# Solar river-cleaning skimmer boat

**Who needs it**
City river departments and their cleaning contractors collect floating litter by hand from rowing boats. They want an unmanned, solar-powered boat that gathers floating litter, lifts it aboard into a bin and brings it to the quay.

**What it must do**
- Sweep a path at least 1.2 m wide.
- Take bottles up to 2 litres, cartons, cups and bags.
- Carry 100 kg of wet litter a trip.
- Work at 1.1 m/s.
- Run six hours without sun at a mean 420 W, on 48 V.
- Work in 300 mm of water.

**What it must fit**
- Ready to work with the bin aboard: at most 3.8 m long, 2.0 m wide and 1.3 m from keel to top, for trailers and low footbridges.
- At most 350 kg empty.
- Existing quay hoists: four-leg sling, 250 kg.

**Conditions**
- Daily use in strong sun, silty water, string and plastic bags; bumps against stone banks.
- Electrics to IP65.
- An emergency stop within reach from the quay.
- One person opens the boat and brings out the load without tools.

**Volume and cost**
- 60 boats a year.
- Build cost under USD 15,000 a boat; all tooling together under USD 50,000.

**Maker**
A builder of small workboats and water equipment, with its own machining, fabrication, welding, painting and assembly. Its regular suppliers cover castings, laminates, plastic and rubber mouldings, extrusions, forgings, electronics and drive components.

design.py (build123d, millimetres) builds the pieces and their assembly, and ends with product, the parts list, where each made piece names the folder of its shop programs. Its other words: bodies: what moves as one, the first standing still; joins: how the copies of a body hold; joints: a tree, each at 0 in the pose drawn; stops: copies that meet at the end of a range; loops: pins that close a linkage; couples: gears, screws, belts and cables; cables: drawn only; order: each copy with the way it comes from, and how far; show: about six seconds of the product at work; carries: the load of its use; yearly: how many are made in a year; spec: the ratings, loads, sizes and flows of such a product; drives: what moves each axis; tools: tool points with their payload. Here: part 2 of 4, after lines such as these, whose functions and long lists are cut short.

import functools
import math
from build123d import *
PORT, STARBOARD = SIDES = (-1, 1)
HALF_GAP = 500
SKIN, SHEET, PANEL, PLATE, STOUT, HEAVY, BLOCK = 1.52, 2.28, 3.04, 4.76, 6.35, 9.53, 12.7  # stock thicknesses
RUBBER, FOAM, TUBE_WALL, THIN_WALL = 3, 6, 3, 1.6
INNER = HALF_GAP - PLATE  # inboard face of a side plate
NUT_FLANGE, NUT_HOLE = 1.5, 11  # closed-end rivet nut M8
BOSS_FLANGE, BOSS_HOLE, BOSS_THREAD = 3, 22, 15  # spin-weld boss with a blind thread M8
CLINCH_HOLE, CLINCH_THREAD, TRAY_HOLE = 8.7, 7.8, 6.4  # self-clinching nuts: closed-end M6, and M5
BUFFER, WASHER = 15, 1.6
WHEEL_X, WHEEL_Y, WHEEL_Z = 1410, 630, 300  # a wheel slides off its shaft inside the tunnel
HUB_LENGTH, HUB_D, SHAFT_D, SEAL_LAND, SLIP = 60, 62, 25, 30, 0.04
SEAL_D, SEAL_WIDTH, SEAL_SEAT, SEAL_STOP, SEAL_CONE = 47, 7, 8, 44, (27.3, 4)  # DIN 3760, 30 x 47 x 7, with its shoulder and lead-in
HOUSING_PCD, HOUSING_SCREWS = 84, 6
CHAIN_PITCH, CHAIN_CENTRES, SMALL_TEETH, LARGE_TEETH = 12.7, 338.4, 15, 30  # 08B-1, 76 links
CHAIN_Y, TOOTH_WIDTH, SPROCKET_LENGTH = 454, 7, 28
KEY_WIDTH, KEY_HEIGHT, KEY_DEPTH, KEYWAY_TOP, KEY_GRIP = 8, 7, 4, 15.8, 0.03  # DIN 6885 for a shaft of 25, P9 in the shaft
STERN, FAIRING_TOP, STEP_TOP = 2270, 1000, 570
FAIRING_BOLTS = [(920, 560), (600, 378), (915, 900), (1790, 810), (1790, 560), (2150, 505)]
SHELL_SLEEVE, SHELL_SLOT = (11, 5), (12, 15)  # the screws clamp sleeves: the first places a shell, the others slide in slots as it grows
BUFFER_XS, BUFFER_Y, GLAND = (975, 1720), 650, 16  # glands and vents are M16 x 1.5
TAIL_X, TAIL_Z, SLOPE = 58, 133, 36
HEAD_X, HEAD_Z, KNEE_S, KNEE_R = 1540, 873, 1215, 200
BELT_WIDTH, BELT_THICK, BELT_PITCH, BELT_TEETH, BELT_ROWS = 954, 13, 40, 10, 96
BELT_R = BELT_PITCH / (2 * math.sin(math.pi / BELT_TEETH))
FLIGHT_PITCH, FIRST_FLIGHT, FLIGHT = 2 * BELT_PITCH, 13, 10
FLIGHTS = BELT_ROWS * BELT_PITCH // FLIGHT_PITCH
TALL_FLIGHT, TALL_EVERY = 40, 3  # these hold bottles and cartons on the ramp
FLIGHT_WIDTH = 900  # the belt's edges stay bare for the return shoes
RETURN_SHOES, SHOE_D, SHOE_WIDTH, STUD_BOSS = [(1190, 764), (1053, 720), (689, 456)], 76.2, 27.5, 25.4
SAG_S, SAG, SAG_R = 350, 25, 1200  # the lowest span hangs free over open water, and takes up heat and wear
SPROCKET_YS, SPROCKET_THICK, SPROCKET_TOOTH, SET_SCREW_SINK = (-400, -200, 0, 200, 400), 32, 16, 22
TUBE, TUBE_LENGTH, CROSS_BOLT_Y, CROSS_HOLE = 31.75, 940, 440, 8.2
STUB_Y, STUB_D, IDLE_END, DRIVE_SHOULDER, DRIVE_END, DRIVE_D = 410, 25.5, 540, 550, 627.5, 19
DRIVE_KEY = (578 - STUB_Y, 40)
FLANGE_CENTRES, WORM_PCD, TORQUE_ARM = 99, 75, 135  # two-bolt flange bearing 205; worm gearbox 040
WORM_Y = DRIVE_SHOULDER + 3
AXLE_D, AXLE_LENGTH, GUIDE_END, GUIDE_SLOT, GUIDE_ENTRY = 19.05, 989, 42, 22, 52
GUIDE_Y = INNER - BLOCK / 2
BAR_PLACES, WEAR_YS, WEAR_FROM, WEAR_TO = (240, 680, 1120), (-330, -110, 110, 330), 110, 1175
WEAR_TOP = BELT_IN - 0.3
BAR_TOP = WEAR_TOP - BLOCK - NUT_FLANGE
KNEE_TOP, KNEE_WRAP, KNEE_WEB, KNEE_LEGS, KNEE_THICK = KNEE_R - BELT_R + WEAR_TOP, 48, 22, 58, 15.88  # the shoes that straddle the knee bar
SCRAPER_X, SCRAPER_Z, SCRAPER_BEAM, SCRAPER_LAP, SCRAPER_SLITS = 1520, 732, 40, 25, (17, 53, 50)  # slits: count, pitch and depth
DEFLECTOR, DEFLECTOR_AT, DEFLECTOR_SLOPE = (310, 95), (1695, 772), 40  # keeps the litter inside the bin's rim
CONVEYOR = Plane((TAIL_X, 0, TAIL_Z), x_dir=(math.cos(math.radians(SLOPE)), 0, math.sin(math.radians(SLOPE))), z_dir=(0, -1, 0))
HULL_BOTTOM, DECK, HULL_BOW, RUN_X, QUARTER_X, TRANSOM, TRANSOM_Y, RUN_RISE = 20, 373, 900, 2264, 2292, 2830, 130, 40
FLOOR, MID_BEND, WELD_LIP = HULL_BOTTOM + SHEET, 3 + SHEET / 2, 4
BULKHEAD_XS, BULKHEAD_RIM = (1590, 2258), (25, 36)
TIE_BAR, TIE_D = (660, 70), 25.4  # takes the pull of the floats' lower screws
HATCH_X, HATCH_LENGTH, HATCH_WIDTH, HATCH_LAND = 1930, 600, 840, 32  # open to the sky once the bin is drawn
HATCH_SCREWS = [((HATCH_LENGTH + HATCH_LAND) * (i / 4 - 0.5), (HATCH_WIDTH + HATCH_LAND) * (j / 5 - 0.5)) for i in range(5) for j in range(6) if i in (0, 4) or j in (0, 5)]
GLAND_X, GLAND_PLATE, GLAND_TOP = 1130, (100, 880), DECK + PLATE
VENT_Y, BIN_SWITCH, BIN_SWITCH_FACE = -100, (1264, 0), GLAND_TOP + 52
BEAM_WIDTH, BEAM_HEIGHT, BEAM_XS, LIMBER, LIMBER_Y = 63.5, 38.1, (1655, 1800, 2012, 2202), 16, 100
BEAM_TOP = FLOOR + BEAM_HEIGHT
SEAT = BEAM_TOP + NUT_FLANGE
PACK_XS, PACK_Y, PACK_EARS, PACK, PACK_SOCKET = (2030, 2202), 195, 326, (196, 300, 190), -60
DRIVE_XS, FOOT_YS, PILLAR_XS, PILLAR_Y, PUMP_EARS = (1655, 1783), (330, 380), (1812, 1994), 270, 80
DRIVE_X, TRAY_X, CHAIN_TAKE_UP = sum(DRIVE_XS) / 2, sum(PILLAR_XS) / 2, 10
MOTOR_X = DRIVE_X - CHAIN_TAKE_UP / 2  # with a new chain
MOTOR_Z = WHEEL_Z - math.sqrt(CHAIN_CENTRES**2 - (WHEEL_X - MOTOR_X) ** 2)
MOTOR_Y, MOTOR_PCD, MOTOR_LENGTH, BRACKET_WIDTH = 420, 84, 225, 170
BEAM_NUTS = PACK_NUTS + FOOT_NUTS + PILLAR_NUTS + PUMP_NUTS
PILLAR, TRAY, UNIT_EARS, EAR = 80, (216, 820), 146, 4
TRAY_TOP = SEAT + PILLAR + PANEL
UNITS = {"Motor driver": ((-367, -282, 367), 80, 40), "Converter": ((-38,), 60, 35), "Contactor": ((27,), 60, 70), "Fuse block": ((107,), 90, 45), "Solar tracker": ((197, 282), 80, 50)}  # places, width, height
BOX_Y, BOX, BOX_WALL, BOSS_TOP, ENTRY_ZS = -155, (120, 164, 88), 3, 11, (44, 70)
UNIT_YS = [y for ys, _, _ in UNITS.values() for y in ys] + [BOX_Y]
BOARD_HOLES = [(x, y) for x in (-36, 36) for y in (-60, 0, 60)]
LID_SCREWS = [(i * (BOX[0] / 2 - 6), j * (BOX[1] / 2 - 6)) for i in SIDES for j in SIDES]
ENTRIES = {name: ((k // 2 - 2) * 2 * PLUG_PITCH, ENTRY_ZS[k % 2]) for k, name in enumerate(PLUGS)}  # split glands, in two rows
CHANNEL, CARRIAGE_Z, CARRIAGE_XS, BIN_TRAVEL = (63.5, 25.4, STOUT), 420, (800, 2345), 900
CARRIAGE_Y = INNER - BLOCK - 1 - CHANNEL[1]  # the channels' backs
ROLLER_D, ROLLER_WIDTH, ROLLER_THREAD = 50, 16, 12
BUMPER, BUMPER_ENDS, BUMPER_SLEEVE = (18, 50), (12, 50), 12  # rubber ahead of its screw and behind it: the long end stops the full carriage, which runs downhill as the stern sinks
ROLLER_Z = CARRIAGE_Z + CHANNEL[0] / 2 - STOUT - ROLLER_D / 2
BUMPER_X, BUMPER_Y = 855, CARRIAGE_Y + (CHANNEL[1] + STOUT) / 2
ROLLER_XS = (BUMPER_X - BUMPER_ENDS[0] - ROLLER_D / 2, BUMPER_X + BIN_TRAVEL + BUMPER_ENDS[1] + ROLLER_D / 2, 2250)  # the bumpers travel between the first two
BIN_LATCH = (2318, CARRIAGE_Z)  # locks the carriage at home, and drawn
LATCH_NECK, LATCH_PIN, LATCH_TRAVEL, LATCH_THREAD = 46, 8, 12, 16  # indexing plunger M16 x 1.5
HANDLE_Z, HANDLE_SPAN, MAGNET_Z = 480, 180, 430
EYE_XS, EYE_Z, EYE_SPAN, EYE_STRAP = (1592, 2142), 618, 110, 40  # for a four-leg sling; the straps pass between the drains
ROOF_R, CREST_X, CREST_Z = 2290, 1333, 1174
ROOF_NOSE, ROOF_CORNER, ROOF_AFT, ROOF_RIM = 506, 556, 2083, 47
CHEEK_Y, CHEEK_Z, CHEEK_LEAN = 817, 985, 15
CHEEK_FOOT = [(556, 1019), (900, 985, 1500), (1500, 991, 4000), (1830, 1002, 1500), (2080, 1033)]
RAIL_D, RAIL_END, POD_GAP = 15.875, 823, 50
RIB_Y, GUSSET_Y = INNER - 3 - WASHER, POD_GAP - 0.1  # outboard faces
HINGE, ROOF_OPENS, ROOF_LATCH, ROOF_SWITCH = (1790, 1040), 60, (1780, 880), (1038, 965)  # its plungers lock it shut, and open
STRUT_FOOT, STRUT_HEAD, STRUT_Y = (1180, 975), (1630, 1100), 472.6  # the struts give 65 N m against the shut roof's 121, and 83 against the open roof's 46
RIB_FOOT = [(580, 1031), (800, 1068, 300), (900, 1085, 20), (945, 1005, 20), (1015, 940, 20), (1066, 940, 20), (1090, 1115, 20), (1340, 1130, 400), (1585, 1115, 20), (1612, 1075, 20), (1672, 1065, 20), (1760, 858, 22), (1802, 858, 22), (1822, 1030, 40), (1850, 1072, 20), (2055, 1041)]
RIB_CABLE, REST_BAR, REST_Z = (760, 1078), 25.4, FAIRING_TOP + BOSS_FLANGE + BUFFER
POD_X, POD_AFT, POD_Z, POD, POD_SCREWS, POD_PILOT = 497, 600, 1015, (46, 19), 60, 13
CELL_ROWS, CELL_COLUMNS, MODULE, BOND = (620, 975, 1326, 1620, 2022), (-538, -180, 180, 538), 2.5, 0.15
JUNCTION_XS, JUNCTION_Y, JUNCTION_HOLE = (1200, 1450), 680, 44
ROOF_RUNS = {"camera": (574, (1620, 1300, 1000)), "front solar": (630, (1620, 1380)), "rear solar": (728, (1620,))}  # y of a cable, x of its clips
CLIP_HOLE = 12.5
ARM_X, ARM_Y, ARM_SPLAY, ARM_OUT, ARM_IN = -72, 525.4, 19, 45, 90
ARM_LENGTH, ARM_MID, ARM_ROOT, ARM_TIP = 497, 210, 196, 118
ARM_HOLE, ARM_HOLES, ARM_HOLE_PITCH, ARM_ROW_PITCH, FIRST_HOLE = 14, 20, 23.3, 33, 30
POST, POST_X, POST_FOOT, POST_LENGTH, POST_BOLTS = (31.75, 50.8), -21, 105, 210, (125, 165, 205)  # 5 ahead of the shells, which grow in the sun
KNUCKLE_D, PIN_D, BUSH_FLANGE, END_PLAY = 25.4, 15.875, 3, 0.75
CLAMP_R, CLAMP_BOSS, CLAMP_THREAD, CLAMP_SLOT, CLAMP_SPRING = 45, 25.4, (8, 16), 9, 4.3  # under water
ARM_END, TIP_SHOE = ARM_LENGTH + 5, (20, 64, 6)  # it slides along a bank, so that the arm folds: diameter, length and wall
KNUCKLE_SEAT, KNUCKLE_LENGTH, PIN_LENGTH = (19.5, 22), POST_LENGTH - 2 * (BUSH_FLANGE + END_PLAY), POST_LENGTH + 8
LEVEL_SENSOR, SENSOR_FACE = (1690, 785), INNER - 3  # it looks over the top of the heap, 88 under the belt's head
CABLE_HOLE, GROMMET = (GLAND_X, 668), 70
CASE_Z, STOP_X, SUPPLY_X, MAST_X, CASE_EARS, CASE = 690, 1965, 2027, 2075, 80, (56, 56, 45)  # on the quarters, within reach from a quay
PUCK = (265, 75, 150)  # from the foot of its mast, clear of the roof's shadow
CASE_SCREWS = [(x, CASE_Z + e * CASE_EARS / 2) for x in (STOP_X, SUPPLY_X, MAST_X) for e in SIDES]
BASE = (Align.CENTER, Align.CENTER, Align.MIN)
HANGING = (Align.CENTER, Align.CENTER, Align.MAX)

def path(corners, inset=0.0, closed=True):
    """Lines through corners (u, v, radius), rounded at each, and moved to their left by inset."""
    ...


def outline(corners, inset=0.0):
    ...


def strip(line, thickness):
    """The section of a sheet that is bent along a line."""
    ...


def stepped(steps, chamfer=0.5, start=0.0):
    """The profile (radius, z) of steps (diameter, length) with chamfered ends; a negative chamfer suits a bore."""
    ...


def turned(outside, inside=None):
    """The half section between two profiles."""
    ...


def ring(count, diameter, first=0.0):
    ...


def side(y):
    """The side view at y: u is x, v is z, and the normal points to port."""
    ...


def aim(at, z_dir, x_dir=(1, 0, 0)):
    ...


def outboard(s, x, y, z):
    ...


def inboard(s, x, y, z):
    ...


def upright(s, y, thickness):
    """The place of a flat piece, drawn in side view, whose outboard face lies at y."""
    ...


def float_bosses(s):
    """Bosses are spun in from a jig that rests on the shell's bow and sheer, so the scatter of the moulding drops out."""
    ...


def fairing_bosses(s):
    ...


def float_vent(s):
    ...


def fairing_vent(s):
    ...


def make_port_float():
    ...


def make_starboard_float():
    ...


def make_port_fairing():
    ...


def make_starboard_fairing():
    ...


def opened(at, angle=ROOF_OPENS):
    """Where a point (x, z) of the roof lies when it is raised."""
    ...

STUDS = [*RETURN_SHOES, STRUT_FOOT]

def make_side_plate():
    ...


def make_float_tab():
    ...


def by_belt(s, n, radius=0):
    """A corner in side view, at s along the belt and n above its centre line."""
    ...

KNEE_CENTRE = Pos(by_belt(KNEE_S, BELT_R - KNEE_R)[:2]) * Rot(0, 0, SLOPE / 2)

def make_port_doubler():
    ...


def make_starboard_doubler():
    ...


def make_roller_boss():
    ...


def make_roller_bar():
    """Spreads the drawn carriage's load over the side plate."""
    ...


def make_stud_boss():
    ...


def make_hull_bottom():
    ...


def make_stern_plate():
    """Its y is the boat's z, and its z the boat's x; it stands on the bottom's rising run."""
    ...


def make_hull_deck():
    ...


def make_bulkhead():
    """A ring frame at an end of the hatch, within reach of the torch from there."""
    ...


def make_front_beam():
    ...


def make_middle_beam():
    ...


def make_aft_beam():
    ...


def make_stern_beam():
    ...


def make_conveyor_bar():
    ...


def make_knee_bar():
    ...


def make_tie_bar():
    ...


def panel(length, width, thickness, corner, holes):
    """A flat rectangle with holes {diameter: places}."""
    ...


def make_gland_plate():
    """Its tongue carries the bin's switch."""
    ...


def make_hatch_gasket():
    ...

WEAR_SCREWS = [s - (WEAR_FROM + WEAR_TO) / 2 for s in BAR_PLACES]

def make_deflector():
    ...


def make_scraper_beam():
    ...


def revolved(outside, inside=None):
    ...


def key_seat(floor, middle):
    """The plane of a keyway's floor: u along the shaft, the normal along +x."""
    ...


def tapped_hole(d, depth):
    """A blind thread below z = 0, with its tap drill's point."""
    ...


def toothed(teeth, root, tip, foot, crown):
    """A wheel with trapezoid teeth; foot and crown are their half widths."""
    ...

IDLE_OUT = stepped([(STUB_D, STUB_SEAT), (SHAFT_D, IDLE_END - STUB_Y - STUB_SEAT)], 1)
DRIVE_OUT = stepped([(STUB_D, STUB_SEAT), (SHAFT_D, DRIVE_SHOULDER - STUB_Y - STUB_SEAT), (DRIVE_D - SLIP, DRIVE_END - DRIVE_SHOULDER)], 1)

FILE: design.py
DRIVE_KEY_FLOOR, DRIVE_KEY_WIDTH, DRIVE_THREAD = DRIVE_D / 2 - 3.5, 6, (8, 17)  # DIN 6885 for a shaft of 19


def stub(profile):
    with BuildPart() as piece:
        revolve(turned(profile), Axis.Z)
        with Locations((0, 0, CROSS_BOLT_Y - STUB_Y)):
            Cylinder(CROSS_HOLE / 2, TUBE, rotation=(0, 90, 0), mode=Mode.SUBTRACT)
    return piece.part


def make_idle_stub():
    return stub(IDLE_OUT)


def make_drive_stub():
    with BuildPart() as piece:
        add(stub(DRIVE_OUT))
        with BuildSketch(key_seat(DRIVE_KEY_FLOOR, DRIVE_KEY[0])):
            SlotOverall(DRIVE_KEY[1], DRIVE_KEY_WIDTH - KEY_GRIP)
        extrude(amount=DRIVE_KEY_WIDTH, mode=Mode.SUBTRACT)
        with Locations((0, 0, DRIVE_END - STUB_Y)):
            add(tapped_hole(*DRIVE_THREAD), mode=Mode.SUBTRACT)
    return piece.part


def make_torque_arm():
    with BuildPart() as piece:
        with BuildSketch():
            add(belt_loop(48, 16, TORQUE_ARM))
            Circle(25, mode=Mode.SUBTRACT)
            with Locations(ring(4, WORM_PCD, 45 - SLOPE)):
                Circle(3.3, mode=Mode.SUBTRACT)
            with Locations((TORQUE_ARM, 0)):
                Circle(5.5, mode=Mode.SUBTRACT)
        extrude(amount=PLATE)
    return piece.part


ANCHOR_TUBE = (15.875, 2.5, WORM_Y - PLATE - HALF_GAP)


def tube(d, wall, length):
    return revolved(stepped([(d, length)], 0), stepped([(d - 2 * wall, length)], 0))


def make_anchor_tube():
    return tube(*ANCHOR_TUBE)


def make_tail_axle():
    with BuildPart() as piece:
        Cylinder(AXLE_D / 2, AXLE_LENGTH)
        with Locations([(0, 0, s * GUIDE_Y) for s in SIDES]):
            Cylinder(3, 2 * AXLE_D, rotation=(0, 90, 0), mode=Mode.SUBTRACT)  # M6, for the take-up screws
    return piece.part


TAIL_FLANGE, TAIL_SPIGOT, TAIL_SQUARE = INNER - BLOCK - 1.5 - TUBE_LENGTH / 2, 22, STUB_D
TAIL_BUSH = stepped([(34, TAIL_SPIGOT + TAIL_FLANGE)], start=-TAIL_SPIGOT), stepped([(AXLE_D + 0.25, TAIL_SPIGOT + TAIL_FLANGE)], -0.5, -TAIL_SPIGOT)


def make_tail_bush():
    """Its square spigot turns with the tube; the doubler keeps it in."""
    with BuildPart() as piece:
        revolve(turned(*TAIL_BUSH), Axis.Z)
        with BuildSketch():
            Circle(TAIL_SQUARE)
            Rectangle(TAIL_SQUARE, TAIL_SQUARE, mode=Mode.SUBTRACT)
        extrude(amount=-TAIL_SPIGOT, mode=Mode.SUBTRACT)
    return piece.part


def belt_loop(r0, r1, centres):
    """The outline round two wheels, at the origin and at x = centres."""
    lean = math.asin((r0 - r1) / centres)
    a, b = [Vector(x + r * math.sin(lean), r * math.cos(lean)) for x, r in ((0, r0), (centres, r1))]
    c, d = Vector(b.X, -b.Y), Vector(a.X, -a.Y)
    return Face(Wire([Edge.make_three_point_arc(a, (-r0, 0), d), Edge.make_line(d, c), Edge.make_three_point_arc(c, (centres + r1, 0), b), Edge.make_line(b, a)]))


BELT_WHEELS = [(TAIL_X, TAIL_Z, BELT_R), by_belt(KNEE_S, BELT_R - KNEE_R, KNEE_R), (HEAD_X, HEAD_Z, BELT_R), *[(x, z, -(SHOE_D + BELT_THICK) / 2 - 0.05) for x, z in RETURN_SHOES], by_belt(SAG_S, SAG_R - BELT_R - SAG, SAG_R)]


@functools.cache
def belt_line(out=0.0):
    """The spans and bends of the belt in side view, at out from its pitch line; a negative radius bends it backward."""
    spans = []
    for (x0, z0, r0), (x1, z1, r1) in zip(BELT_WHEELS, BELT_WHEELS[1:] + BELT_WHEELS[:1]):
        heading = math.atan2(z1 - z0, x1 - x0) - math.asin((r0 - r1) / math.dist((x0, z0), (x1, z1)))
        left = Vector(-math.sin(heading), math.cos(heading))
        spans.append(Edge.make_line(Vector(x0, z0) + left * (r0 + out), Vector(x1, z1) + left * (r1 + out)))
    return [edge for span, after in zip(spans, spans[1:] + spans[:1]) for edge in (span, Edge.make_tangent_arc(span @ 1, span % 1, after @ 0))]


def on_belt(s):
    """The place on the belt's outer face at s along its pitch line: x the way it runs, y out of it."""
    for edge in belt_line():
        if s <= edge.length:
            return aim(edge @ (s / edge.length), (0, 0, 1), edge % (s / edge.length)) * Pos(0, BELT_THICK / 2, 0)
        s -= edge.length


FLIGHT_PLACES = [FIRST_FLIGHT + k * FLIGHT_PITCH for k in range(FLIGHTS)]
TALL_PLACES = FLIGHT_PLACES[::TALL_EVERY]


def make_belt():
    within = lambda out: Face(Wire(belt_line(out)))
    with BuildPart() as piece:
        extrude(within(BELT_THICK / 2), amount=BELT_WIDTH / 2, both=True)
        extrude(within(-BELT_THICK / 2), amount=BELT_WIDTH / 2, both=True, mode=Mode.SUBTRACT)
        for y in SPROCKET_YS:  # the middle one guides, the others let the belt grow; a row of tooth pockets as one track
            extrude(Pos(0, 0, y) * within(0.1), amount=SPROCKET_TOOTH / 2 + (2.5 if y else 1), both=True, mode=Mode.SUBTRACT)
        with Locations([on_belt(s + FLIGHT - 1) * Pos(0, 0, y) for s in FLIGHT_PLACES for y in (-300, -100, 100, 300)]):
            Box(4, 2 * BELT_THICK + 2, 150, mode=Mode.SUBTRACT)  # drain slits ahead of the flights
    return piece.part


def make_flight():
    with BuildPart() as piece:
        extrude(outline([(-FLIGHT / 2, 0), (FLIGHT / 2, 0), (FLIGHT / 2, FLIGHT, 2), (1 - FLIGHT / 2, FLIGHT, 3)]), amount=FLIGHT_WIDTH / 2, both=True)
    return piece.part


def make_tall_flight():
    with BuildPart() as piece:
        extrude(outline([(-FLIGHT / 2, 0), (FLIGHT / 2, 0), (FLIGHT / 2, TALL_FLIGHT, 1.5), (1, TALL_FLIGHT, 1.5), (0, FLIGHT, 20)]), amount=FLIGHT_WIDTH / 2, both=True)
    return piece.part


# Arms

LUG_AFT = POST_X + POST[0] / 2 - ARM_X
POST_THREAD, PIN_THREAD = (8, 22), (8, 20)


def make_bracket_post():
    with BuildPart() as piece:
        Box(*POST, POST_LENGTH, align=BASE)
        with Locations([aim((0, -POST[1] / 2, z - POST_FOOT), (0, -1, 0)) for z in POST_BOLTS]):
            add(tapped_hole(*POST_THREAD), mode=Mode.SUBTRACT)
    return piece.part


def make_top_lug():
    half = POST[1] / 2
    with BuildPart() as piece:
        extrude(outline([(LUG_AFT, -half), (LUG_AFT, half), (LUG_AFT - POST[0], half, 20), (-16, 14, 12), (-16, -14, 12), (LUG_AFT - POST[0], -half, 20)]), amount=HEAVY)
        with Locations((0, 0, HEAVY)):
            CounterSinkHole(4.25, 9, counter_sink_angle=90)  # ISO 10642 M8
    return piece.part


def make_bottom_lug():
    """The arm's clamp screw runs in its slot, whose ends are the stops; under water."""
    half, play = POST[1] / 2, math.degrees((CLAMP_SLOT - CLAMP_THREAD[0]) / 2 / CLAMP_R)
    arc = lambda r, more: Edge.make_three_point_arc(*[Vector(-r, 0).rotate(Axis.Z, turn) for turn in (-ARM_OUT - more, 0, ARM_IN + more)])
    rim = arc(CLAMP_R + 15, 20)
    with BuildPart() as piece:
        with BuildSketch() as plan:
            add(Face(Wire([rim, *path([tuple(rim @ 1)[:2], (33, -half), (LUG_AFT, -half), (LUG_AFT, half), (25, half, 20), tuple(rim @ 0)[:2]], closed=False).edges()])))
            fillet([v for v in plan.vertices() if abs(v.Y) > CLAMP_R], 8)
            SlotArc(arc(CLAMP_R, -play), CLAMP_SLOT, mode=Mode.SUBTRACT)
            Circle(PIN_D / 2 + 0.2, mode=Mode.SUBTRACT)
        extrude(amount=HEAVY)
    return piece.part


def make_clamp_boss():
    with BuildPart() as piece:
        Box(CLAMP_BOSS, CLAMP_BOSS, CLAMP_BOSS, align=BASE)
        with Locations(FLIP):
            add(tapped_hole(*CLAMP_THREAD), mode=Mode.SUBTRACT)
    return piece.part


def make_arm_plate():
    root, notch = KNUCKLE_D / 2, POST_FOOT + CLAMP_BOSS - ARM_MID
    near, far = (CLAMP_R + e * (CLAMP_BOSS / 2 + 0.2) for e in SIDES)
    with BuildPart() as piece:
        with BuildSketch():
            add(outline([(root, -ARM_ROOT / 2), (near, -ARM_ROOT / 2), (near, notch), (far, notch), (far, -ARM_ROOT / 2), (ARM_END, -ARM_TIP / 2, 22), (ARM_END, ARM_TIP / 2, 22), (root, ARM_ROOT / 2 + 2)]))
            with Locations((ARM_END, 0)):
                Rectangle(2 * TIP_SHOE[2], TIP_SHOE[1] + 0.4, mode=Mode.SUBTRACT)
            with Locations([(FIRST_HOLE + i * ARM_HOLE_PITCH, j * ARM_ROW_PITCH) for i in range(ARM_HOLES) for j in (-1, 0, 1)]):
                Circle(ARM_HOLE / 2, mode=Mode.SUBTRACT)
        extrude(amount=HEAVY)
    return piece.part


def make_knuckle():
    bore = [KNUCKLE_SEAT, (KNUCKLE_D - 2 * TUBE_WALL, KNUCKLE_LENGTH - 2 * KNUCKLE_SEAT[1]), KNUCKLE_SEAT]  # reamed for the bushes
    return revolved(stepped([(KNUCKLE_D, KNUCKLE_LENGTH)], 0), stepped(bore, 0))


ARM_BUSH = stepped([(KNUCKLE_SEAT[0] + 0.1, 20), (31, BUSH_FLANGE)], 0.4, -20), stepped([(16.2, 20 + BUSH_FLANGE)], -0.4, -20)  # pressed in, and captive between the lugs


def make_arm_bush():
    return revolved(*ARM_BUSH)


def make_hinge_pin():
    with BuildPart() as piece:
        Cylinder(PIN_D / 2, PIN_LENGTH, align=BASE)
        with Locations((0, 0, PIN_LENGTH)):
            add(tapped_hole(*PIN_THREAD), mode=Mode.SUBTRACT)
    return piece.part


# Roof

def on_roof(x, rise=0.0):
    """The point (x, z) that lies rise above the skin's top at x."""
    angle = math.asin((x - CREST_X) / ROOF_R)
    return Vector(CREST_X + (ROOF_R + rise) * math.sin(angle), CREST_Z - ROOF_R + (ROOF_R + rise) * math.cos(angle))


def roof_place(x, y, rise=0.0):
    at, normal = on_roof(x, rise), on_roof(x, 1) - on_roof(x)
    return aim((at.X, y, at.Y), (normal.X, 0, normal.Y), (normal.Y, 0, -normal.X))


def roof_arc(x0, x1, rise):
    return Edge.make_three_point_arc(on_roof(x0, rise), on_roof((x0 + x1) / 2, rise), on_roof(x1, rise))


def roof_layer(x0, x1, low, high):
    """The section of a layer that follows the roof."""
    return Face(Wire([roof_arc(x0, x1, low), Edge.make_line(on_roof(x1, low), on_roof(x1, high)), roof_arc(x1, x0, high), Edge.make_line(on_roof(x0, high), on_roof(x0, low))]))


def cheek_y(z):
    """The cheek's inner face at a height."""
    return CHEEK_Y + (z - CHEEK_Z) * math.tan(math.radians(CHEEK_LEAN))


def roof_plan(inset):
    """The skin's sides from above."""
    edge = lambda s: [Vector(x, s * (cheek_y(on_roof(x).Y) + SHEET + 1.5 - inset)) for x in (450, CREST_X, 2150)]
    a, b = edge(PORT), edge(STARBOARD)
    return Face(Wire([Edge.make_three_point_arc(*a), Edge.make_line(a[2], b[2]), Edge.make_three_point_arc(*b[::-1]), Edge.make_line(b[0], a[0])]))


RAIL_RISE = -SKIN - RAIL_D / 2 - 0.05
BROW_CHORD = on_roof(ROOF_CORNER, RAIL_RISE) - on_roof(ROOF_NOSE, RAIL_RISE)
BROW_R = round((830**2 + BROW_CHORD.length**2) / (2 * BROW_CHORD.length), -1)
BROW = Plane((on_roof(ROOF_NOSE, RAIL_RISE).X, 0, on_roof(ROOF_NOSE, RAIL_RISE).Y), x_dir=(BROW_CHORD.X, 0, BROW_CHORD.Y), z_dir=(-BROW_CHORD.Y, 0, BROW_CHORD.X))  # of the bowed front edge
BROW_FROM, BROW_TO = (math.degrees(math.asin(y / BROW_R)) for y in (POD_GAP, RAIL_END))


def brow(back):
    """All that lies ahead of a line at back behind the front rail."""
    x = back + BROW_R - math.sqrt(BROW_R**2 - 900**2)
    return BROW * Face(Wire([Edge.make_three_point_arc((x, -900), (back, 0), (x, 900)), *Wire.make_polygon([(x, 900), (-100, 900), (-100, -900), (x, -900)], close=False).edges()]))


def make_roof_skin():
    with BuildPart() as piece:
        extrude(side(0) * roof_layer(ROOF_NOSE - 20, ROOF_AFT, -SKIN, 0), amount=900, both=True)
        extrude(roof_plan(0), amount=1300, mode=Mode.INTERSECT)
        extrude(brow(-3), amount=40, both=True, mode=Mode.SUBTRACT)
        with BuildSketch(BROW):
            with Locations((-5, 0)):
                Ellipse(50, POD[0] + 2)
        extrude(amount=30, mode=Mode.SUBTRACT)
        with Locations([roof_place(x, JUNCTION_Y) for x in JUNCTION_XS]):
            Cylinder(JUNCTION_HOLE / 2, 10, mode=Mode.SUBTRACT)
    return piece.part


def cheek_place(s):
    lean = math.radians(CHEEK_LEAN)
    out = Vector(0, s * math.cos(lean), -math.sin(lean))
    return aim(Vector(0, s * CHEEK_Y, CHEEK_Z) + out * (SHEET if s > 0 else 0), out * -s)


def make_cheek():
    flat = lambda x, z: (x, (z - CHEEK_Z) / math.cos(math.radians(CHEEK_LEAN)))
    foot = path([(*flat(*c[:2]), *c[2:]) for c in CHEEK_FOOT], closed=False)
    top = [flat(x, CREST_Z - ROOF_R + math.sqrt((ROOF_R - SKIN - 0.15) ** 2 - (x - CREST_X) ** 2)) for x in (CHEEK_FOOT[-1][0], CREST_X, CHEEK_FOOT[0][0])]
    with BuildPart() as piece:
        with BuildSketch():
            add(Face(Wire([*foot.edges(), Edge.make_line(foot @ 1, top[0]), Edge.make_three_point_arc(*top), Edge.make_line(top[2], foot @ 0)])))
        extrude(amount=SHEET)
    return piece.part


def make_roof_rib():
    foot, top = path(RIB_FOOT, closed=False), roof_arc(RIB_FOOT[-1][0], RIB_FOOT[0][0], -SKIN - 0.1)
    with BuildPart() as piece:
        with BuildSketch():
            add(Face(Wire([*foot.edges(), Edge.make_line(foot @ 1, top @ 0), top, Edge.make_line(top @ 1, foot @ 0)])))
            for at, d in ((HINGE, 12), (STRUT_HEAD, 8.5), (ROOF_LATCH, LATCH_THREAD + 1), (RIB_CABLE, GLAND)):
                with Locations(at):
                    Circle(d / 2, mode=Mode.SUBTRACT)
        extrude(amount=PLATE)
    return piece.part


def make_front_rail():
    with BuildPart() as piece:
        with BuildSketch(Plane.XZ):
            Circle(RAIL_D / 2)
            Circle(RAIL_D / 2 - THIN_WALL, mode=Mode.SUBTRACT)
        revolve(axis=Axis((BROW_R, 0, 0), (0, 0, -1)), revolution_arc=BROW_TO - BROW_FROM)
    return piece.part


def make_rear_rail():
    return tube(RAIL_D, THIN_WALL, 2 * RAIL_END)


def make_rail_cap():
    with BuildPart() as piece:
        with BuildSketch():
            Circle(RAIL_D / 2)
            Circle(1.5, mode=Mode.SUBTRACT)  # vent for welding
        extrude(amount=SKIN)
    return piece.part


REST_LENGTH = cheek_y(REST_Z + REST_BAR / 2) - RIB_Y - 0.1
REST_VENT = aim((REST_BAR, 0, -REST_BAR / 2), (0, 0, -1))  # for welding


def make_rest_bar():
    with BuildPart() as piece:
        with BuildSketch(Plane.YZ):
            Rectangle(REST_BAR, REST_BAR)
            Rectangle(REST_BAR - 2 * THIN_WALL, REST_BAR - 2 * THIN_WALL, mode=Mode.SUBTRACT)
        extrude(amount=REST_LENGTH + REST_BAR)
        split(bisect_by=Plane((REST_LENGTH, 0, 0), z_dir=(-1, 0, math.tan(math.radians(CHEEK_LEAN)))))
        with Locations(REST_VENT):
            Hole(1.5, 2 * THIN_WALL)
    return piece.part


def make_pod_bracket():
    top = CREST_Z - ROOF_R + math.sqrt((ROOF_R - SKIN - 0.1) ** 2 - (POD_AFT - CREST_X) ** 2) - POD_Z
    half = GUSSET_Y - PANEL
    with BuildPart() as piece:
        with BuildSketch():
            add(outline([(-half, -POD[1]), (half, -POD[1]), (half, top), (-half, top)]))
            Circle(POD_PILOT / 2, mode=Mode.SUBTRACT)
            with GridLocations(POD_SCREWS, 0, 2, 1):
                Circle(2.25, mode=Mode.SUBTRACT)
        extrude(amount=PANEL)
    return piece.part


def make_pod_gusset():
    """Ties the pod's bracket to the skin and the end of a front rail."""
    top = roof_arc(POD_AFT + 120, ROOF_NOSE - 2, -SKIN - 0.1)
    foot = path([tuple(top @ 1)[:2], (ROOF_NOSE - 2, POD_Z - 12, 7), (POD_AFT + 12, POD_Z - POD[1], 12), ((top @ 0).X, (top @ 0).Y - 8), tuple(top @ 0)[:2]], closed=False)
    with BuildPart() as piece:
        extrude(Face(Wire([*foot.edges(), top])), amount=PANEL, dir=(0, 0, 1))
    return piece.part


POD_LENGTH, WINDOW, WINDOW_THICK, CAMERA = POD_AFT - POD_X, (41, 15), 3, (24, 45)


def make_camera_pod():
    with BuildPart() as piece:
        with BuildSketch():
            Ellipse(*POD)
        extrude(amount=POD_LENGTH)
        with BuildSketch():
            Ellipse(WINDOW[0] + 0.2, WINDOW[1] + 0.2)
        extrude(amount=WINDOW_THICK, mode=Mode.SUBTRACT)
        Cylinder(CAMERA[0] / 2 + 0.2, WINDOW_THICK + CAMERA[1] + 0.2, align=BASE, mode=Mode.SUBTRACT)
        with Locations((0, 0, POD_LENGTH)):
            Cylinder(POD_PILOT / 2 - 0.3, PANEL + 2, align=BASE)  # pilot and cable bush in the bracket
        Hole(4)
        with GridLocations(52, 0, 2, 1):
            Cylinder(9, 78, align=BASE, mode=Mode.SUBTRACT)  # lightening
        with Locations((0, 0, POD_LENGTH)), GridLocations(POD_SCREWS, 0, 2, 1):
            Hole(1.65, 18)
    return piece.part


def make_pod_window():
    with BuildPart() as piece:
        with BuildSketch():
            Ellipse(*WINDOW)
        extrude(amount=WINDOW_THICK)
    return piece.part


def module_layer(k, low, high):
    """A layer of the front (0) or rear (1) solar module."""
    with BuildPart() as piece:
        extrude(side(0) * roof_layer(ROOF_NOSE, CELL_ROWS[-1] + 10, low, high), amount=900, both=True)
        extrude(roof_plan(ROOF_RIM), amount=1300, mode=Mode.INTERSECT)
        extrude(brow(ROOF_RIM), amount=40, both=True, mode=Mode.SUBTRACT)
        split(bisect_by=Plane.YZ.offset(CELL_ROWS[2] + SIDES[k]), keep=Keep.TOP if k else Keep.BOTTOM)
    return piece.part


def make_module(k):
    with BuildPart() as piece:
        add(module_layer(k, BOND, BOND + MODULE))
        with Locations(roof_place(JUNCTION_XS[k], JUNCTION_Y, 1)):
            Cylinder(20, 18, align=HANGING)  # junction box
    return piece.part

def make_ribbons(k):
    busbars = [a + (b - a) * f for a, b in zip(CELL_ROWS, CELL_ROWS[1:]) for f in (0.22, 0.5, 0.78)]
    with BuildSketch() as grid:
        with Locations([(CREST_X, y) for y in CELL_COLUMNS]):
            Rectangle(1800, 7)
        with Locations([(x, 0) for x in CELL_ROWS[1:]]):
            Rectangle(12, 1800)
        with Locations([(x, 0) for x in busbars]):
            Rectangle(3, 1800)
        with BuildLine(mode=Mode.PRIVATE) as bowed:
            ThreePointArc((CELL_ROWS[0] + 42, -900), (CELL_ROWS[0] - 35, 0), (CELL_ROWS[0] + 42, 900))
        trace(bowed.line, 10)
    with BuildPart() as piece:
        add(module_layer(k, BOND + MODULE + 0.05, BOND + MODULE + 0.65))
        extrude(grid.sketch, amount=1300, dir=(0, 0, 1), mode=Mode.INTERSECT)
    return piece.part


# Standard parts

CAP_HEADS = {3: (5.5, 2.5), 4: (7, 3), 5: (8.5, 4), 6: (10, 5), 8: (13, 6)}  # diameter and key
BUTTON_HEADS = {5: (9.5, 2.75, 3), 8: (14, 4.4, 5), 10: (17.5, 5.5, 6)}  # diameter, height and key
HEX_HEADS = {6: (10, 4), 8: (13, 5.3), 10: (16, 6.4)}  # flats and height
LOCK_NUTS = {5: (8, 4.7, 6.2), 6: (10, 5.2, 7), 8: (13, 6.8, 9.2), 10: (16, 8.4, 11.4)}


def hexagon(flats):
    return Face(Wire.make_polygon(ring(6, flats / math.cos(math.radians(30)))))


def socket_screw(profile, key, depth):
    with BuildPart() as piece:
        revolve(turned(profile), Axis.Z)
        extrude(Pos(0, 0, profile[-1][1]) * hexagon(key), amount=-depth, mode=Mode.SUBTRACT)
    return piece.part


def shank(d, length):
    return [(d / 2 - 0.5, -length), (d / 2, 0.5 - length), (d / 2, 0)]


def make_cap_screw(d, length):
    head, key = CAP_HEADS[d]
    return socket_screw([*shank(d, length), (head / 2, 0), (head / 2, 0.9 * d), (head / 2 - 0.1 * d, d)], key, 0.55 * d)


def make_button_screw(d, length):
    head, high, key = BUTTON_HEADS[d]
    return socket_screw([*shank(d, length), (head / 2, 0), (head / 2, 0.15 * high), (0.45 * head, 0.4 * high), (0.25 * head, high)], key, 0.55 * high)


def make_sunk_screw(d, length):
    return socket_screw([*shank(d, length)[:2], (d / 2, -0.62 * d), (1.12 * d, 0)], 5 * d / 8, 0.4 * d)


def make_set_screw(d, length):
    return socket_screw(shank(d, length), d / 2, d / 2)


def make_shoulder_screw(length):
    """ISO 7379, 10 x M8; the shoulder ends at z = 0."""
    return socket_screw([*shank(8, 13), (4.98, 0), (4.98, length), (8, length), (8, length + 7)], 5, 4)


def make_tapping_screw():
    return revolved([(1, -16), (2.1, -14), (2.1, 0), (4, 0), (4, 2), (2.6, 3.5)])


def make_hex_bolt(d, length):
    with BuildPart() as piece:
        revolve(turned(shank(d, length)), Axis.Z)
        extrude(hexagon(HEX_HEADS[d][0]), amount=HEX_HEADS[d][1])
    return piece.part


def make_nut(d, flats, height, collar=0):
    with BuildPart() as piece:
        extrude(hexagon(flats), amount=height)
        if collar:
            Cylinder(0.46 * flats, collar, align=BASE)
        Hole(d / 2)
    return piece.part


def make_ring(bore, outside, width):
    return tube(outside, (outside - bore) / 2, width)


def make_rivet_nut():
    return revolved([(NUT_HOLE / 2, -22), (NUT_HOLE / 2, 0), (7.5, 0), (7.5, NUT_FLANGE)], [(0, -22), (0, -20), (4, -20), (4, NUT_FLANGE)])


def make_shell_boss():
    floor = BOSS_FLANGE - BOSS_THREAD
    return revolved([(BOSS_HOLE / 2, floor - 4), (BOSS_HOLE / 2, 0), (19, 0), (19, BOSS_FLANGE)], [(0, floor - 4), (0, floor), (4, floor), (4, BOSS_FLANGE)])


def make_clinch_nut():
    return revolved(stepped([(CLINCH_HOLE, 0.9), (11, 13)], 0, -0.9), [(3, -0.9), (3, CLINCH_THREAD), (0, CLINCH_THREAD + 2), (0, 13)])


def make_tray_nut():
    return revolved(stepped([(TRAY_HOLE, 0.9), (8.7, 2)], 0, -0.9), stepped([(5, 2.9)], 0, -0.9))


def make_key(width, height, length):
    with BuildPart() as piece:
        with BuildSketch():
            SlotOverall(length, width)
        extrude(amount=height)
    return piece.part


def make_gland():
    with BuildPart() as piece:
        revolve(turned([(8, -8), (8, 0), (7.6, 0), (7.6, 5.5), (10.6, 5.5), (10.6, 19), (7.6, 25)]), Axis.Z)
        extrude(hexagon(19), amount=3.5)
        Hole(5)
    return piece.part


def make_vent():
    with BuildPart() as piece:
        revolve(turned(shank(GLAND, 8)), Axis.Z)
        extrude(hexagon(19), amount=8)
    return piece.part


def make_cable_clip():
    with BuildPart() as piece:
        Box(25, 25, 2.5, align=BASE)
        Box(8, 12, CLIP_HOLE + 6, align=BASE)
        with Locations((0, 0, CLIP_HOLE)):
            Cylinder(3.5, 8, rotation=(0, 90, 0), mode=Mode.SUBTRACT)
    return piece.part


# Bought units

def chain_radius(teeth):
    return CHAIN_PITCH / (2 * math.sin(math.pi / teeth))


def make_chain_sprocket(teeth, hub, bore, key, key_top, set_screw=False):
    r = chain_radius(teeth)
    with BuildPart() as piece:
        extrude(toothed(teeth, r - 4.25, r + 4, 3.4, 0.8), amount=TOOTH_WIDTH)
        Cylinder(hub / 2, SPROCKET_LENGTH, align=BASE)
        Hole(bore / 2)
        Box(key_top, key, SPROCKET_LENGTH, align=(Align.MIN, Align.CENTER, Align.MIN), mode=Mode.SUBTRACT)
        if set_screw:
            with Locations(aim((-hub / 2, 0, SET_SCREW_Z), (-1, 0, 0), (0, 1, 0))):
                Hole(3, hub / 2)
    return piece.part


SET_SCREW_Z = 19


def make_chain():
    loop = lambda more: belt_loop(chain_radius(LARGE_TEETH) + more, chain_radius(SMALL_TEETH) + more, CHAIN_CENTRES)
    with BuildPart() as piece:
        extrude(loop(5.9), amount=7, both=True)
        extrude(loop(-5.9), amount=7, both=True, mode=Mode.SUBTRACT)
        extrude(loop(4.1), amount=3.9, both=True, mode=Mode.SUBTRACT)
    return piece.part


def make_wheel_motor():
    with BuildPart() as piece:
        with BuildSketch():
            RectangleRounded(90, 90, 10)
        extrude(amount=-95)
        revolve(turned([(38, -MOTOR_LENGTH), (43, 5 - MOTOR_LENGTH), (43, -95), (30, -95), (30, 3)]), Axis.Z)
        Cylinder(10.05, 40, mode=Mode.SUBTRACT)
        with Locations(ring(4, MOTOR_PCD, 45)):
            Hole(3, 14)
    return piece.part


def make_wheel_motor_shaft():
    end = CHAIN_Y + TOOTH_WIDTH / 2 - MOTOR_Y
    with BuildPart() as piece:
        revolve(turned(stepped([(20, end + 19.9)], start=-19.9)), Axis.Z)
        with BuildSketch(key_seat(6.5, end - 14)):
            SlotOverall(24, 6)
        extrude(amount=6)
    return piece.part


WORM_MOTOR = (205, -40, 36)  # the middle of the motor's end


def make_belt_motor():
    with BuildPart() as piece:
        extrude(outline([(-50, -72, 8), (50, -72, 8), (50, 50, 8), (-50, 50, 8)]), amount=72)
        with Locations(aim((40, *WORM_MOTOR[1:]), (1, 0, 0), (0, 1, 0))):
            Cylinder(35, WORM_MOTOR[0] - 40, align=BASE)
        Cylinder(17.55, 200, mode=Mode.SUBTRACT)
        with Locations(ring(4, WORM_PCD, 45)):
            Cylinder(3, 14, align=BASE, mode=Mode.SUBTRACT)
    return piece.part


def make_belt_motor_sleeve():
    with BuildPart() as piece:
        revolve(turned(stepped([(35, 78)]), stepped([(DRIVE_D, 78)], -0.5)), Axis.Z)
        Box(12.3, DRIVE_KEY_WIDTH, 78, align=(Align.MIN, Align.CENTER, Align.MIN), mode=Mode.SUBTRACT)
    return piece.part


def make_flange_bearing():
    with BuildPart() as piece:
        with BuildSketch():
            add(belt_loop(34, 15, FLANGE_CENTRES / 2))
            mirror(about=Plane.YZ)
        extrude(amount=13)
        Cylinder(32, 27, align=BASE)
        Hole(17.05)
        with GridLocations(FLANGE_CENTRES, 0, 2, 1):
            Hole(5.5)
    return piece.part


INSERT_SCREWS = [aim((u, v, 30), (u, v, 0), (0, 0, 1)) for u, v in ring(3, SHAFT_D)[:2]]


def make_flange_bearing_ring():
    with BuildPart() as piece:
        Cylinder(17, 34, align=BASE)
        Hole(SHAFT_D / 2)
        with Locations(INSERT_SCREWS):
            Cylinder(3, 12, mode=Mode.SUBTRACT)
    return piece.part


def make_shaft_seal():
    return revolved(stepped([(SEAL_D + 0.2, SEAL_WIDTH)]), [(SEAL_LAND / 2, 0), (SEAL_LAND / 2, 1.5), (17, 3.5), (SEAL_LAND / 2, 5.5), (SEAL_LAND / 2, SEAL_WIDTH)])


def make_buffer():
    return revolved([*shank(8, 14), (12.5, 0), (12.5, BUFFER - 2), (10.5, BUFFER)])


def make_latch_body():
    """Its shoulder is z = 0; the neck, M16 x 1.5, points to -z."""
    with BuildPart() as piece:
        Cylinder(LATCH_THREAD / 2, LATCH_NECK, align=HANGING)
        extrude(hexagon(19), amount=14)
        Hole(LATCH_PIN / 2 + 0.05)
        with Locations((0, 0, -4)):
            Cylinder(6, LATCH_TRAVEL + 3, align=BASE, mode=Mode.SUBTRACT)
    return piece.part


def make_latch_pin():
    r, tip = LATCH_PIN / 2, -LATCH_NECK - LATCH_TRAVEL
    return revolved([(r - 1, tip), (r, tip + 1), (r, -4), (5.9, -4), (5.9, -1), (r, -1), (r, 14.2), (8, 14.2), (8, 26), (15, 30), (15, 35), (11, 38)])


def make_roller_stud():
    return socket_screw([*shank(ROLLER_THREAD, 12), (12, 0), (12, 1.8), (10, 1.8), (10, 2 + ROLLER_WIDTH)], 8, 6)


def make_roller():
    return revolved(stepped([(ROLLER_D, ROLLER_WIDTH)], 1, 2), stepped([(20.1, ROLLER_WIDTH)], 0, 2))


def make_bumper():
    with BuildPart() as piece:
        with Locations((-BUMPER_ENDS[0], 0)):
            Box(sum(BUMPER_ENDS), *BUMPER, align=(Align.MIN, Align.CENTER, Align.CENTER))
        Cylinder(BUMPER_SLEEVE / 2, BUMPER[1], mode=Mode.SUBTRACT)
    return piece.part


def make_tip_shoe():
    d, length, wall = TIP_SHOE
    with BuildPart() as piece:
        with BuildSketch(Plane.XZ):
            with Locations((-d / 2, 0)):
                Circle(d / 2)
            with Locations((-wall, 0)):
                Rectangle(d, HEAVY, align=(Align.MAX, Align.CENTER), mode=Mode.SUBTRACT)
        extrude(amount=length / 2, both=True)
    return piece.part


def strut_length(angle):
    return (opened(STRUT_HEAD, angle) - Vector(STRUT_FOOT)).length


STRUT_STROKE, EYE, PISTON = strut_length(ROOF_OPENS) - strut_length(0), 20, (30, 12)
PIVOTS = [(HINGE, INNER - WASHER), (STRUT_HEAD, RIB_Y - PLATE - WASHER), (STRUT_FOOT, INNER - BLOCK - WASHER)]  # and the face of the washer that the shoulder bears on


def strut_eye(bore_face):
    """An eye about the local y axis, on a shoulder screw that ends at bore_face."""
    with BuildPart() as eye:
        with Locations((0, bore_face - STRUT_Y - EYE / 2, 0)):
            Cylinder(10, EYE - 0.4, rotation=(90, 0, 0))
            Cylinder(6, EYE, rotation=(90, 0, 0), mode=Mode.SUBTRACT)
    return eye.part


def make_strut_tube():
    end = sum(PISTON) + STRUT_STROKE
    with BuildPart() as piece:
        revolve(turned([(4, 7), (4, 18), (9, 20), (9, end + 15)], [(0, 7), (0, PISTON[0] - 3), (7.5, PISTON[0] - 3), (7.5, end), (4.05, end), (4.05, end + 15)]), Axis.Z)
        add(strut_eye(PIVOTS[1][1]))
    return piece.part


def make_strut_rod():
    with BuildPart() as piece:
        revolve(turned([(7.45, PISTON[0]), (7.45, sum(PISTON)), (4, sum(PISTON)), (4, strut_length(0) - 7)]), Axis.Z)
        with Locations((0, 0, strut_length(0))):
            add(strut_eye(PIVOTS[2][1]))
    return piece.part


def make_pivot_bush():
    return revolved(stepped([(12.04, 7.8), (20, 1.9)], 0, -7.8), stepped([(10.05, 9.7)], 0, -7.8))


def make_eye_bush():
    return revolved(stepped([(12.08, EYE - 0.4)], 0.3, 0.2), stepped([(10.05, EYE - 0.4)], 0, 0.2))


def bow(span, rise, thick, width):
    """A bow on two feet, with a thread M8 in each."""
    with BuildPart() as piece:
        extrude(side(0) * strip([(-span / 2, 0), (-span / 2, rise, rise / 2), (span / 2, rise, rise / 2), (span / 2, 0)], thick), amount=width / 2, both=True)
        with GridLocations(span, 0, 2, 1):
            Cylinder(4, BOW_THREAD, align=BASE, mode=Mode.SUBTRACT)
    return piece.part


BOW_THREAD = 12


def make_handle():
    return bow(HANDLE_SPAN, 42, 16, 24)


def make_lifting_eye():
    return bow(EYE_SPAN, 30, 12, 12)


def make_pack():
    with BuildPart() as piece:
        with BuildSketch():
            RectangleRounded(*PACK[:2], 10)
        extrude(amount=PACK[2])
        Box(PACK[0], PACK_EARS + 24, 5, align=BASE)
        with Locations((PACK_SOCKET, 0, PACK[2])):
            Cylinder(14, 16, align=BASE)  # keyed power socket
        extrude(Plane.YZ * strip([(-70, PACK[2]), (-70, PACK[2] + 42, 20), (70, PACK[2] + 42, 20), (70, PACK[2])], 12), amount=12, both=True)  # carrying handle
        with GridLocations(PACK_XS[1] - PACK_XS[0], PACK_EARS, 2, 2):
            Hole(4.5)
    return piece.part


def make_unit(name, fins=0):
    """A sealed unit on two ears, with plug sockets on top at both ends."""
    _, width, height = UNITS[name]
    with BuildPart() as piece:
        with BuildSketch():
            RectangleRounded(UNIT_EARS - 20, width, 4)
        extrude(amount=height)
        Box(UNIT_EARS + 14, 30, EAR, align=BASE)
        with GridLocations(UNIT_EARS, 0, 2, 1):
            Hole(2.75)
        if fins:
            with Locations((0, 0, height)), GridLocations(0, 10, 1, fins):
                Box(60, 5, 10, align=HANGING, mode=Mode.SUBTRACT)
        with Locations((0, 0, height)), GridLocations(2 * SOCKET_X, 0, 2, 1):
            Box(18, width - 8, SOCKET, align=BASE)
    return piece.part


SOCKET_X, SOCKET = 48, 8
BOX_ENTRIES = [aim((BOX[0] / 2, y, z), (1, 0, 0), (0, 1, 0)) for y, z in ENTRIES.values()]


def make_control_box():
    with BuildPart() as piece:
        Box(*BOX, align=BASE)
        with Locations((0, 0, BOX_WALL)):
            Box(BOX[0] - 2 * BOX_WALL, BOX[1] - 2 * BOX_WALL, BOX[2], align=BASE, mode=Mode.SUBTRACT)
        Box(UNIT_EARS + 14, 30, EAR, align=BASE)
        with Locations(BOARD_HOLES):
            Cylinder(3.7, BOSS_TOP, align=BASE)
        with Locations(LID_SCREWS):
            Box(11, 11, BOX[2], align=BASE)
        with Locations([(x, y, BOSS_TOP) for x, y in BOARD_HOLES]):
            Hole(1.5, 7)
        with Locations([(x, y, BOX[2]) for x, y in LID_SCREWS]):
            Hole(2, 12)
        with GridLocations(UNIT_EARS, 0, 2, 1):
            Hole(2.75)
        with Locations(BOX_ENTRIES):
            Hole(GLAND / 2, BOX_WALL)  # M16 x 1.5, through which the plugs pass
    return piece.part


def make_box_lid():
    return panel(*BOX[:2], EAR, 3, {4.5: LID_SCREWS})


def make_pillar():
    with BuildPart() as piece:
        extrude(hexagon(13), amount=PILLAR)
        revolve(turned(shank(8, 14)), Axis.Z)
        with Locations((0, 0, PILLAR)):
            Hole(4, 20)
    return piece.part


PUMP_X, PUMP_TOP = (BEAM_XS[1] - BEAM_XS[0]) / 2, 75  # on the lowest part of the bottom, which rises ahead of it and behind


def make_bilge_pump():
    with BuildPart() as piece:
        extrude(outline([(PUMP_X, 30), (-12, PUMP_EARS / 2 + 20, 8), (-12, -PUMP_EARS / 2 - 20, 8), (PUMP_X, -30)]), amount=5)
        with Locations((PUMP_X, 0, 0)):
            add(revolved([(38, FLOOR + 2 - SEAT), (38, -10), (32, -4), (32, PUMP_TOP - 6), (26, PUMP_TOP)]))
            with Locations(aim((0, 0, 30), (-1, 0, 0), (0, 1, 0))):
                Cylinder(7, 55, align=BASE)
        with GridLocations(0, PUMP_EARS, 1, 2):
            Hole(4.5)
    return piece.part


def make_outlet():
    with BuildPart() as piece:
        revolve(turned([(6.5, -28), (6.5, -10), (8, -10), (8, 0), (7, 0), (7, 30)]), Axis.Z)
        extrude(hexagon(22), amount=6)
        Hole(5)
    return piece.part


def wall_case():
    """A sealed case on two ears; its leads enter from below."""
    with BuildPart() as piece:
        add(panel(CASE[0], CASE_EARS + 16, EAR, 8, {5.5: [(0, e * CASE_EARS / 2) for e in SIDES]}))
        add(panel(*CASE, 6, {}))
    return piece.part


def make_shore_socket():
    with BuildPart() as piece:
        add(wall_case())
        revolve(turned(stepped([(30, 10), (36, 16)], start=CASE[2])), Axis.Z)
    return piece.part


def make_isolator():
    with BuildPart() as piece:
        add(wall_case())
        with Locations((0, 0, CASE[2])):
            Cylinder(24, 8, align=BASE)
            Box(12, 44, 26, align=BASE)
    return piece.part


def make_magnet():
    return revolved(stepped([(32, 14)]), [(4, 0), (4, 10), (0, 10), (0, 14)])


SENSOR = 70


def make_sensor():
    """A barrel M12 x 1; its face is z = 0, its lead leaves at the top."""
    return revolved(stepped([(12, SENSOR)]))


def make_antenna():
    """Its two screws set the heading of the compass."""
    root = Vector(0, 16, 0)
    with BuildPart() as piece:
        add(side(EAR) * panel(30, CASE_EARS + 16, EAR, 6, {5.5: [(0, e * CASE_EARS / 2) for e in SIDES]}))
        Box(30, 32, 40, align=(Align.CENTER, Align.MIN, Align.CENTER))
        with Locations(Location(Plane(root, z_dir=Vector(PUCK) - root))):
            Cylinder(10, (Vector(PUCK) - root).length, align=BASE)
        with Locations(PUCK):
            add(revolved([(16, -18), (16, 0), (45, 0), (45, 18), (40, 30), (25, 38)]))
    return piece.part


def make_stop_button():
    with BuildPart() as piece:
        add(wall_case())
        with Locations((0, 0, CASE[2])):
            add(revolved([(15, 0), (15, 8), (9, 8), (9, 15), (20, 15), (20, 22), (13, 28)]))
    return piece.part


def make_grommet():
    return revolved(stepped([(GROMMET + 6, 1.5), (GROMMET, PLATE), (GROMMET + 6, 1.5)], 0, -1.5), stepped([(GROMMET - 6, PLATE + 3)], 0, -1.5))


def make_camera():
    return revolved(stepped([CAMERA]))


# Where the copies stand

def both(place):
    """The places that place(side) gives, port first."""
    found = [place(s) for s in SIDES]
    return found[0] + found[1] if isinstance(found[0], list) else found


def on_wheel(s, y, u=0, v=0):
    return outboard(s, WHEEL_X + u, y, WHEEL_Z + v)


def on_motor(s, y):
    return outboard(s, MOTOR_X, y, MOTOR_Z)


def on_head(s, y, u=0):
    return outboard(s, HEAD_X + u, y, HEAD_Z)


def on_conveyor(s, n, y):
    """A place with x up the belt and z out of its upper run."""
    return Location(CONVEYOR) * Pos(s, n, -y) * Rot(-90, 0, 0)


def on_arm(s, z):
    return Pos(ARM_X, s * ARM_Y, z)


def on_clamp(s, z):
    return on_arm(s, z) * Rot(0, 0, 180 - s * ARM_SPLAY) * Pos(CLAMP_R, 0)


def on_tray(y, x=0, z=0):
    return Pos(TRAY_X + x, y, TRAY_TOP + z)


def in_box(x=0, y=0, z=0):
    """In the control box, whose glands look ahead."""
    return on_tray(BOX_Y) * Rot(0, 0, 180) * Pos(x, y, z)


def on_quarter(s, x):
    return outboard(s, x, HALF_GAP, CASE_Z)


def strut_place(s):
    """z along the strut, y outboard; its rod points down, so that the oil damps the end of its stroke."""
    way = (Vector(STRUT_FOOT) - Vector(STRUT_HEAD)).normalized()
    return aim((STRUT_HEAD[0], s * STRUT_Y, STRUT_HEAD[1]), (way.X, 0, way.Y), (s * way.Y, 0, -s * way.X))


def deflector_place(s):
    slope = math.radians(DEFLECTOR_SLOPE)
    return aim((DEFLECTOR_AT[0], s * INNER, DEFLECTOR_AT[1]), (0, -s * math.sin(slope), math.cos(slope))) * Pos(0, -s * DEFLECTOR[1] / 2)


def on_arm_plate(s):
    """x along the arm, y up."""
    return on_arm(s, ARM_MID) * Rot(0, 0, 180 - s * ARM_SPLAY) * Rot(90, 0, 0)


def on_brow(turn):
    return Location(BROW) * Pos(BROW_R, 0) * Rot(0, 0, turn) * Pos(-BROW_R, 0)


def at_latches(bin_y, roof_y):
    """Places on the four plungers' axes, with z toward their knobs."""
    return both(lambda s: outboard(s, BIN_LATCH[0], bin_y, BIN_LATCH[1])) + both(lambda s: inboard(s, ROOF_LATCH[0], roof_y, ROOF_LATCH[1]))


FLIP = Rot(180, 0, 0)
SCRAPER = aim((SCRAPER_X, 0, SCRAPER_Z), (1, 0, 0), (0, 0, 1))
KNEE = Location(side(0)) * KNEE_CENTRE
KNEE_SHOES = [KNEE * Pos(0, 0, -y - KNEE_THICK / 2) for y in WEAR_YS]
SHOES = both(lambda s: [inboard(s, x, INNER - BLOCK, z) for x, z in RETURN_SHOES])
ROLLERS = both(lambda s: [inboard(s, x, INNER - BLOCK, ROLLER_Z) for x in ROLLER_XS])
BUMPERS = both(lambda s: Pos(BUMPER_X, s * BUMPER_Y, CARRIAGE_Z))
POD_PLACE = aim((POD_X, 0, POD_Z), (1, 0, 0), (0, 1, 0))
CHAIN_WAY = Vector(MOTOR_X - WHEEL_X, 0, MOTOR_Z - WHEEL_Z)
TOP_LUG_Z, LUG_FOOT, KNUCKLE_FOOT = POST_FOOT + POST_LENGTH, POST_FOOT - HEAVY, POST_FOOT + END_PLAY + BUSH_FLANGE
LATCHES = at_latches(CARRIAGE_Y + STOUT + 3 + LATCH_NECK, HALF_GAP + 0.5 - LATCH_TRAVEL - LATCH_NECK)  # set by their threads
BAR_NUTS = [on_conveyor(s, BAR_TOP, y) for s in BAR_PLACES for y in WEAR_YS]
HATCH_PLACES = [Pos(HATCH_X + x, y, DECK) for x, y in HATCH_SCREWS]
UNIT_SCREWS = [on_tray(y, e * UNIT_EARS / 2) for y in UNIT_YS for e in SIDES]
CLIPS = [roof_place(x, y, -SKIN - 0.1) * FLIP for y, xs in ROOF_RUNS.values() for x in xs]
WEAR_STRIPS = [on_conveyor((WEAR_FROM + WEAR_TO) / 2, WEAR_TOP, y) for y in WEAR_YS]
STRIP_FEET = [place * Pos(x, 0, -BLOCK) for place in WEAR_STRIPS for x in WEAR_SCREWS]
SPROCKETS = [shaft * Pos(0, 0, y - SPROCKET_THICK / 2) for shaft in (on_head(PORT, 0), Location(side(0)) * Pos(TAIL_X, TAIL_Z)) for y in SPROCKET_YS]
RAIL_ENDS = both(lambda s: on_brow(-s * BROW_TO) * Rot(-90 * s, 0, 0)) + both(lambda s: roof_place(ROOF_AFT - 4, s * RAIL_END, RAIL_RISE) * Rot(-90 * s, 0, 0))
SHELL_BOSSES = both(float_bosses) + both(fairing_bosses)
SHELL_SEATS = [place * Pos(0, 0, BOSS_FLANGE) for place in both(lambda s: float_bosses(s) + fairing_bosses(s)[:len(FAIRING_BOLTS)])]
CASE_PLACES = [(s, x, z) for s in SIDES for x, z in CASE_SCREWS if s == STARBOARD or x != MAST_X]
HOUSING_RING = ring(HOUSING_SCREWS, HOUSING_PCD)
SENSORS = [outboard(PORT, ROOF_SWITCH[0], SENSOR_FACE, ROOF_SWITCH[1]), outboard(STARBOARD, LEVEL_SENSOR[0], SENSOR_FACE, LEVEL_SENSOR[1]), Pos(*BIN_SWITCH, BIN_SWITCH_FACE) * FLIP]

if __name__ == "__main__":
    def copies(piece, *places):
        return [place * piece for place in (places[0] if places and isinstance(places[0], list) else places or [Pos()])]

    assembly = Compound(children=[
        *copies(make_port_float()),  # Port float
        *copies(make_starboard_float()),  # Starboard float
        *copies(make_port_fairing()),  # Port fairing
        *copies(make_starboard_fairing()),  # Starboard fairing
        *copies(make_shell_boss(), SHELL_BOSSES),  # Shell boss
        *copies(make_ring(8.2, *SHELL_SLEEVE), SHELL_SEATS),  # Shell sleeve
        *copies(make_ring(8.4, 24, 2), [place * Pos(0, 0, SHELL_SLEEVE[1]) for place in SHELL_SEATS]),  # Shell washer
        *copies(make_button_screw(8, 20), [place * Pos(0, 0, SHELL_SLEEVE[1] + 2) for place in SHELL_SEATS]),  # Shell screw
        *copies(make_vent(), both(float_vent) + both(fairing_vent) + [Pos(GLAND_X, VENT_Y, GLAND_TOP)]),  # Vent
        *copies(make_buffer(), both(lambda s: [Pos(x, s * BUFFER_Y, FAIRING_TOP + BOSS_FLANGE) for x in BUFFER_XS])),  # Buffer

        *copies(make_side_plate(), both(lambda s: upright(s, HALF_GAP, PLATE))),  # Side plate
        *copies(make_hull_bottom()),  # Hull bottom
        *copies(make_stern_plate(), aim((0, 0, 0), (1, 0, 0), (0, 1, 0))),  # Stern plate
        *copies(make_hull_deck(), Pos(0, 0, DECK - SHEET)),  # Hull deck
        *copies(make_bulkhead(), [aim((x, 0, FLOOR), (1, 0, 0), (0, 1, 0)) for x in BULKHEAD_XS]),  # Bulkhead
        *copies(make_front_beam(), Pos(BEAM_XS[0], 0, BEAM_TOP)),  # Front beam
        *copies(make_middle_beam(), Pos(BEAM_XS[1], 0, BEAM_TOP)),  # Middle beam
        *copies(make_aft_beam(), Pos(BEAM_XS[2], 0, BEAM_TOP)),  # Aft beam
        *copies(make_stern_beam(), Pos(BEAM_XS[3], 0, BEAM_TOP)),  # Stern beam
        *copies(make_tie_bar(), aim((TIE_BAR[0], -INNER, TIE_BAR[1]), (0, 1, 0), (0, 0, -1))),  # Tie bar
        *copies(make_conveyor_bar(), [on_conveyor(s, BAR_TOP, 0) for s in BAR_PLACES]),  # Conveyor bar
        *copies(make_knee_bar(), KNEE * Pos(0, KNEE_TOP - KNEE_WEB) * Rot(-90, 0, 0)),  # Knee bar
        *copies(make_port_doubler(), upright(PORT, INNER, BLOCK)),  # Port doubler
        *copies(make_starboard_doubler(), upright(STARBOARD, INNER, BLOCK)),  # Starboard doubler
        *copies(make_float_tab(), both(lambda s: float_bosses(s)[-1] * Pos(0, 0, BOSS_FLANGE))),  # Float tab
        *copies(make_stud_boss(), both(lambda s: [inboard(s, x, INNER, z) for x, z in STUDS])),  # Stud boss
        *copies(make_roller_boss(), both(lambda s: inboard(s, ROLLER_XS[0], INNER, ROLLER_Z))),  # Roller boss
        *copies(make_roller_bar(), both(lambda s: inboard(s, 0, INNER, ROLLER_Z))),  # Roller bar
        *copies(make_gland_plate(), Pos(GLAND_X, 0, DECK)),  # Gland plate
        *copies(make_scraper_beam(), SCRAPER * Pos(0, 0, -PLATE)),  # Scraper beam
        *copies(make_deflector(), both(deflector_place)),  # Deflector
        *copies(make_rivet_nut(), [Pos(x, y, BEAM_TOP) for x, y in BEAM_NUTS] + BAR_NUTS),  # Rivet nut
        *copies(make_clinch_nut(), both(lambda s: [inboard(s, WHEEL_X + u, INNER, WHEEL_Z + v) for u, v in HOUSING_RING]) + [place * Pos(0, 0, -SHEET) * FLIP for place in HATCH_PLACES]),  # Clinch nut
        *copies(make_hatch_gasket(), Pos(HATCH_X, 0, DECK)),  # Hatch gasket
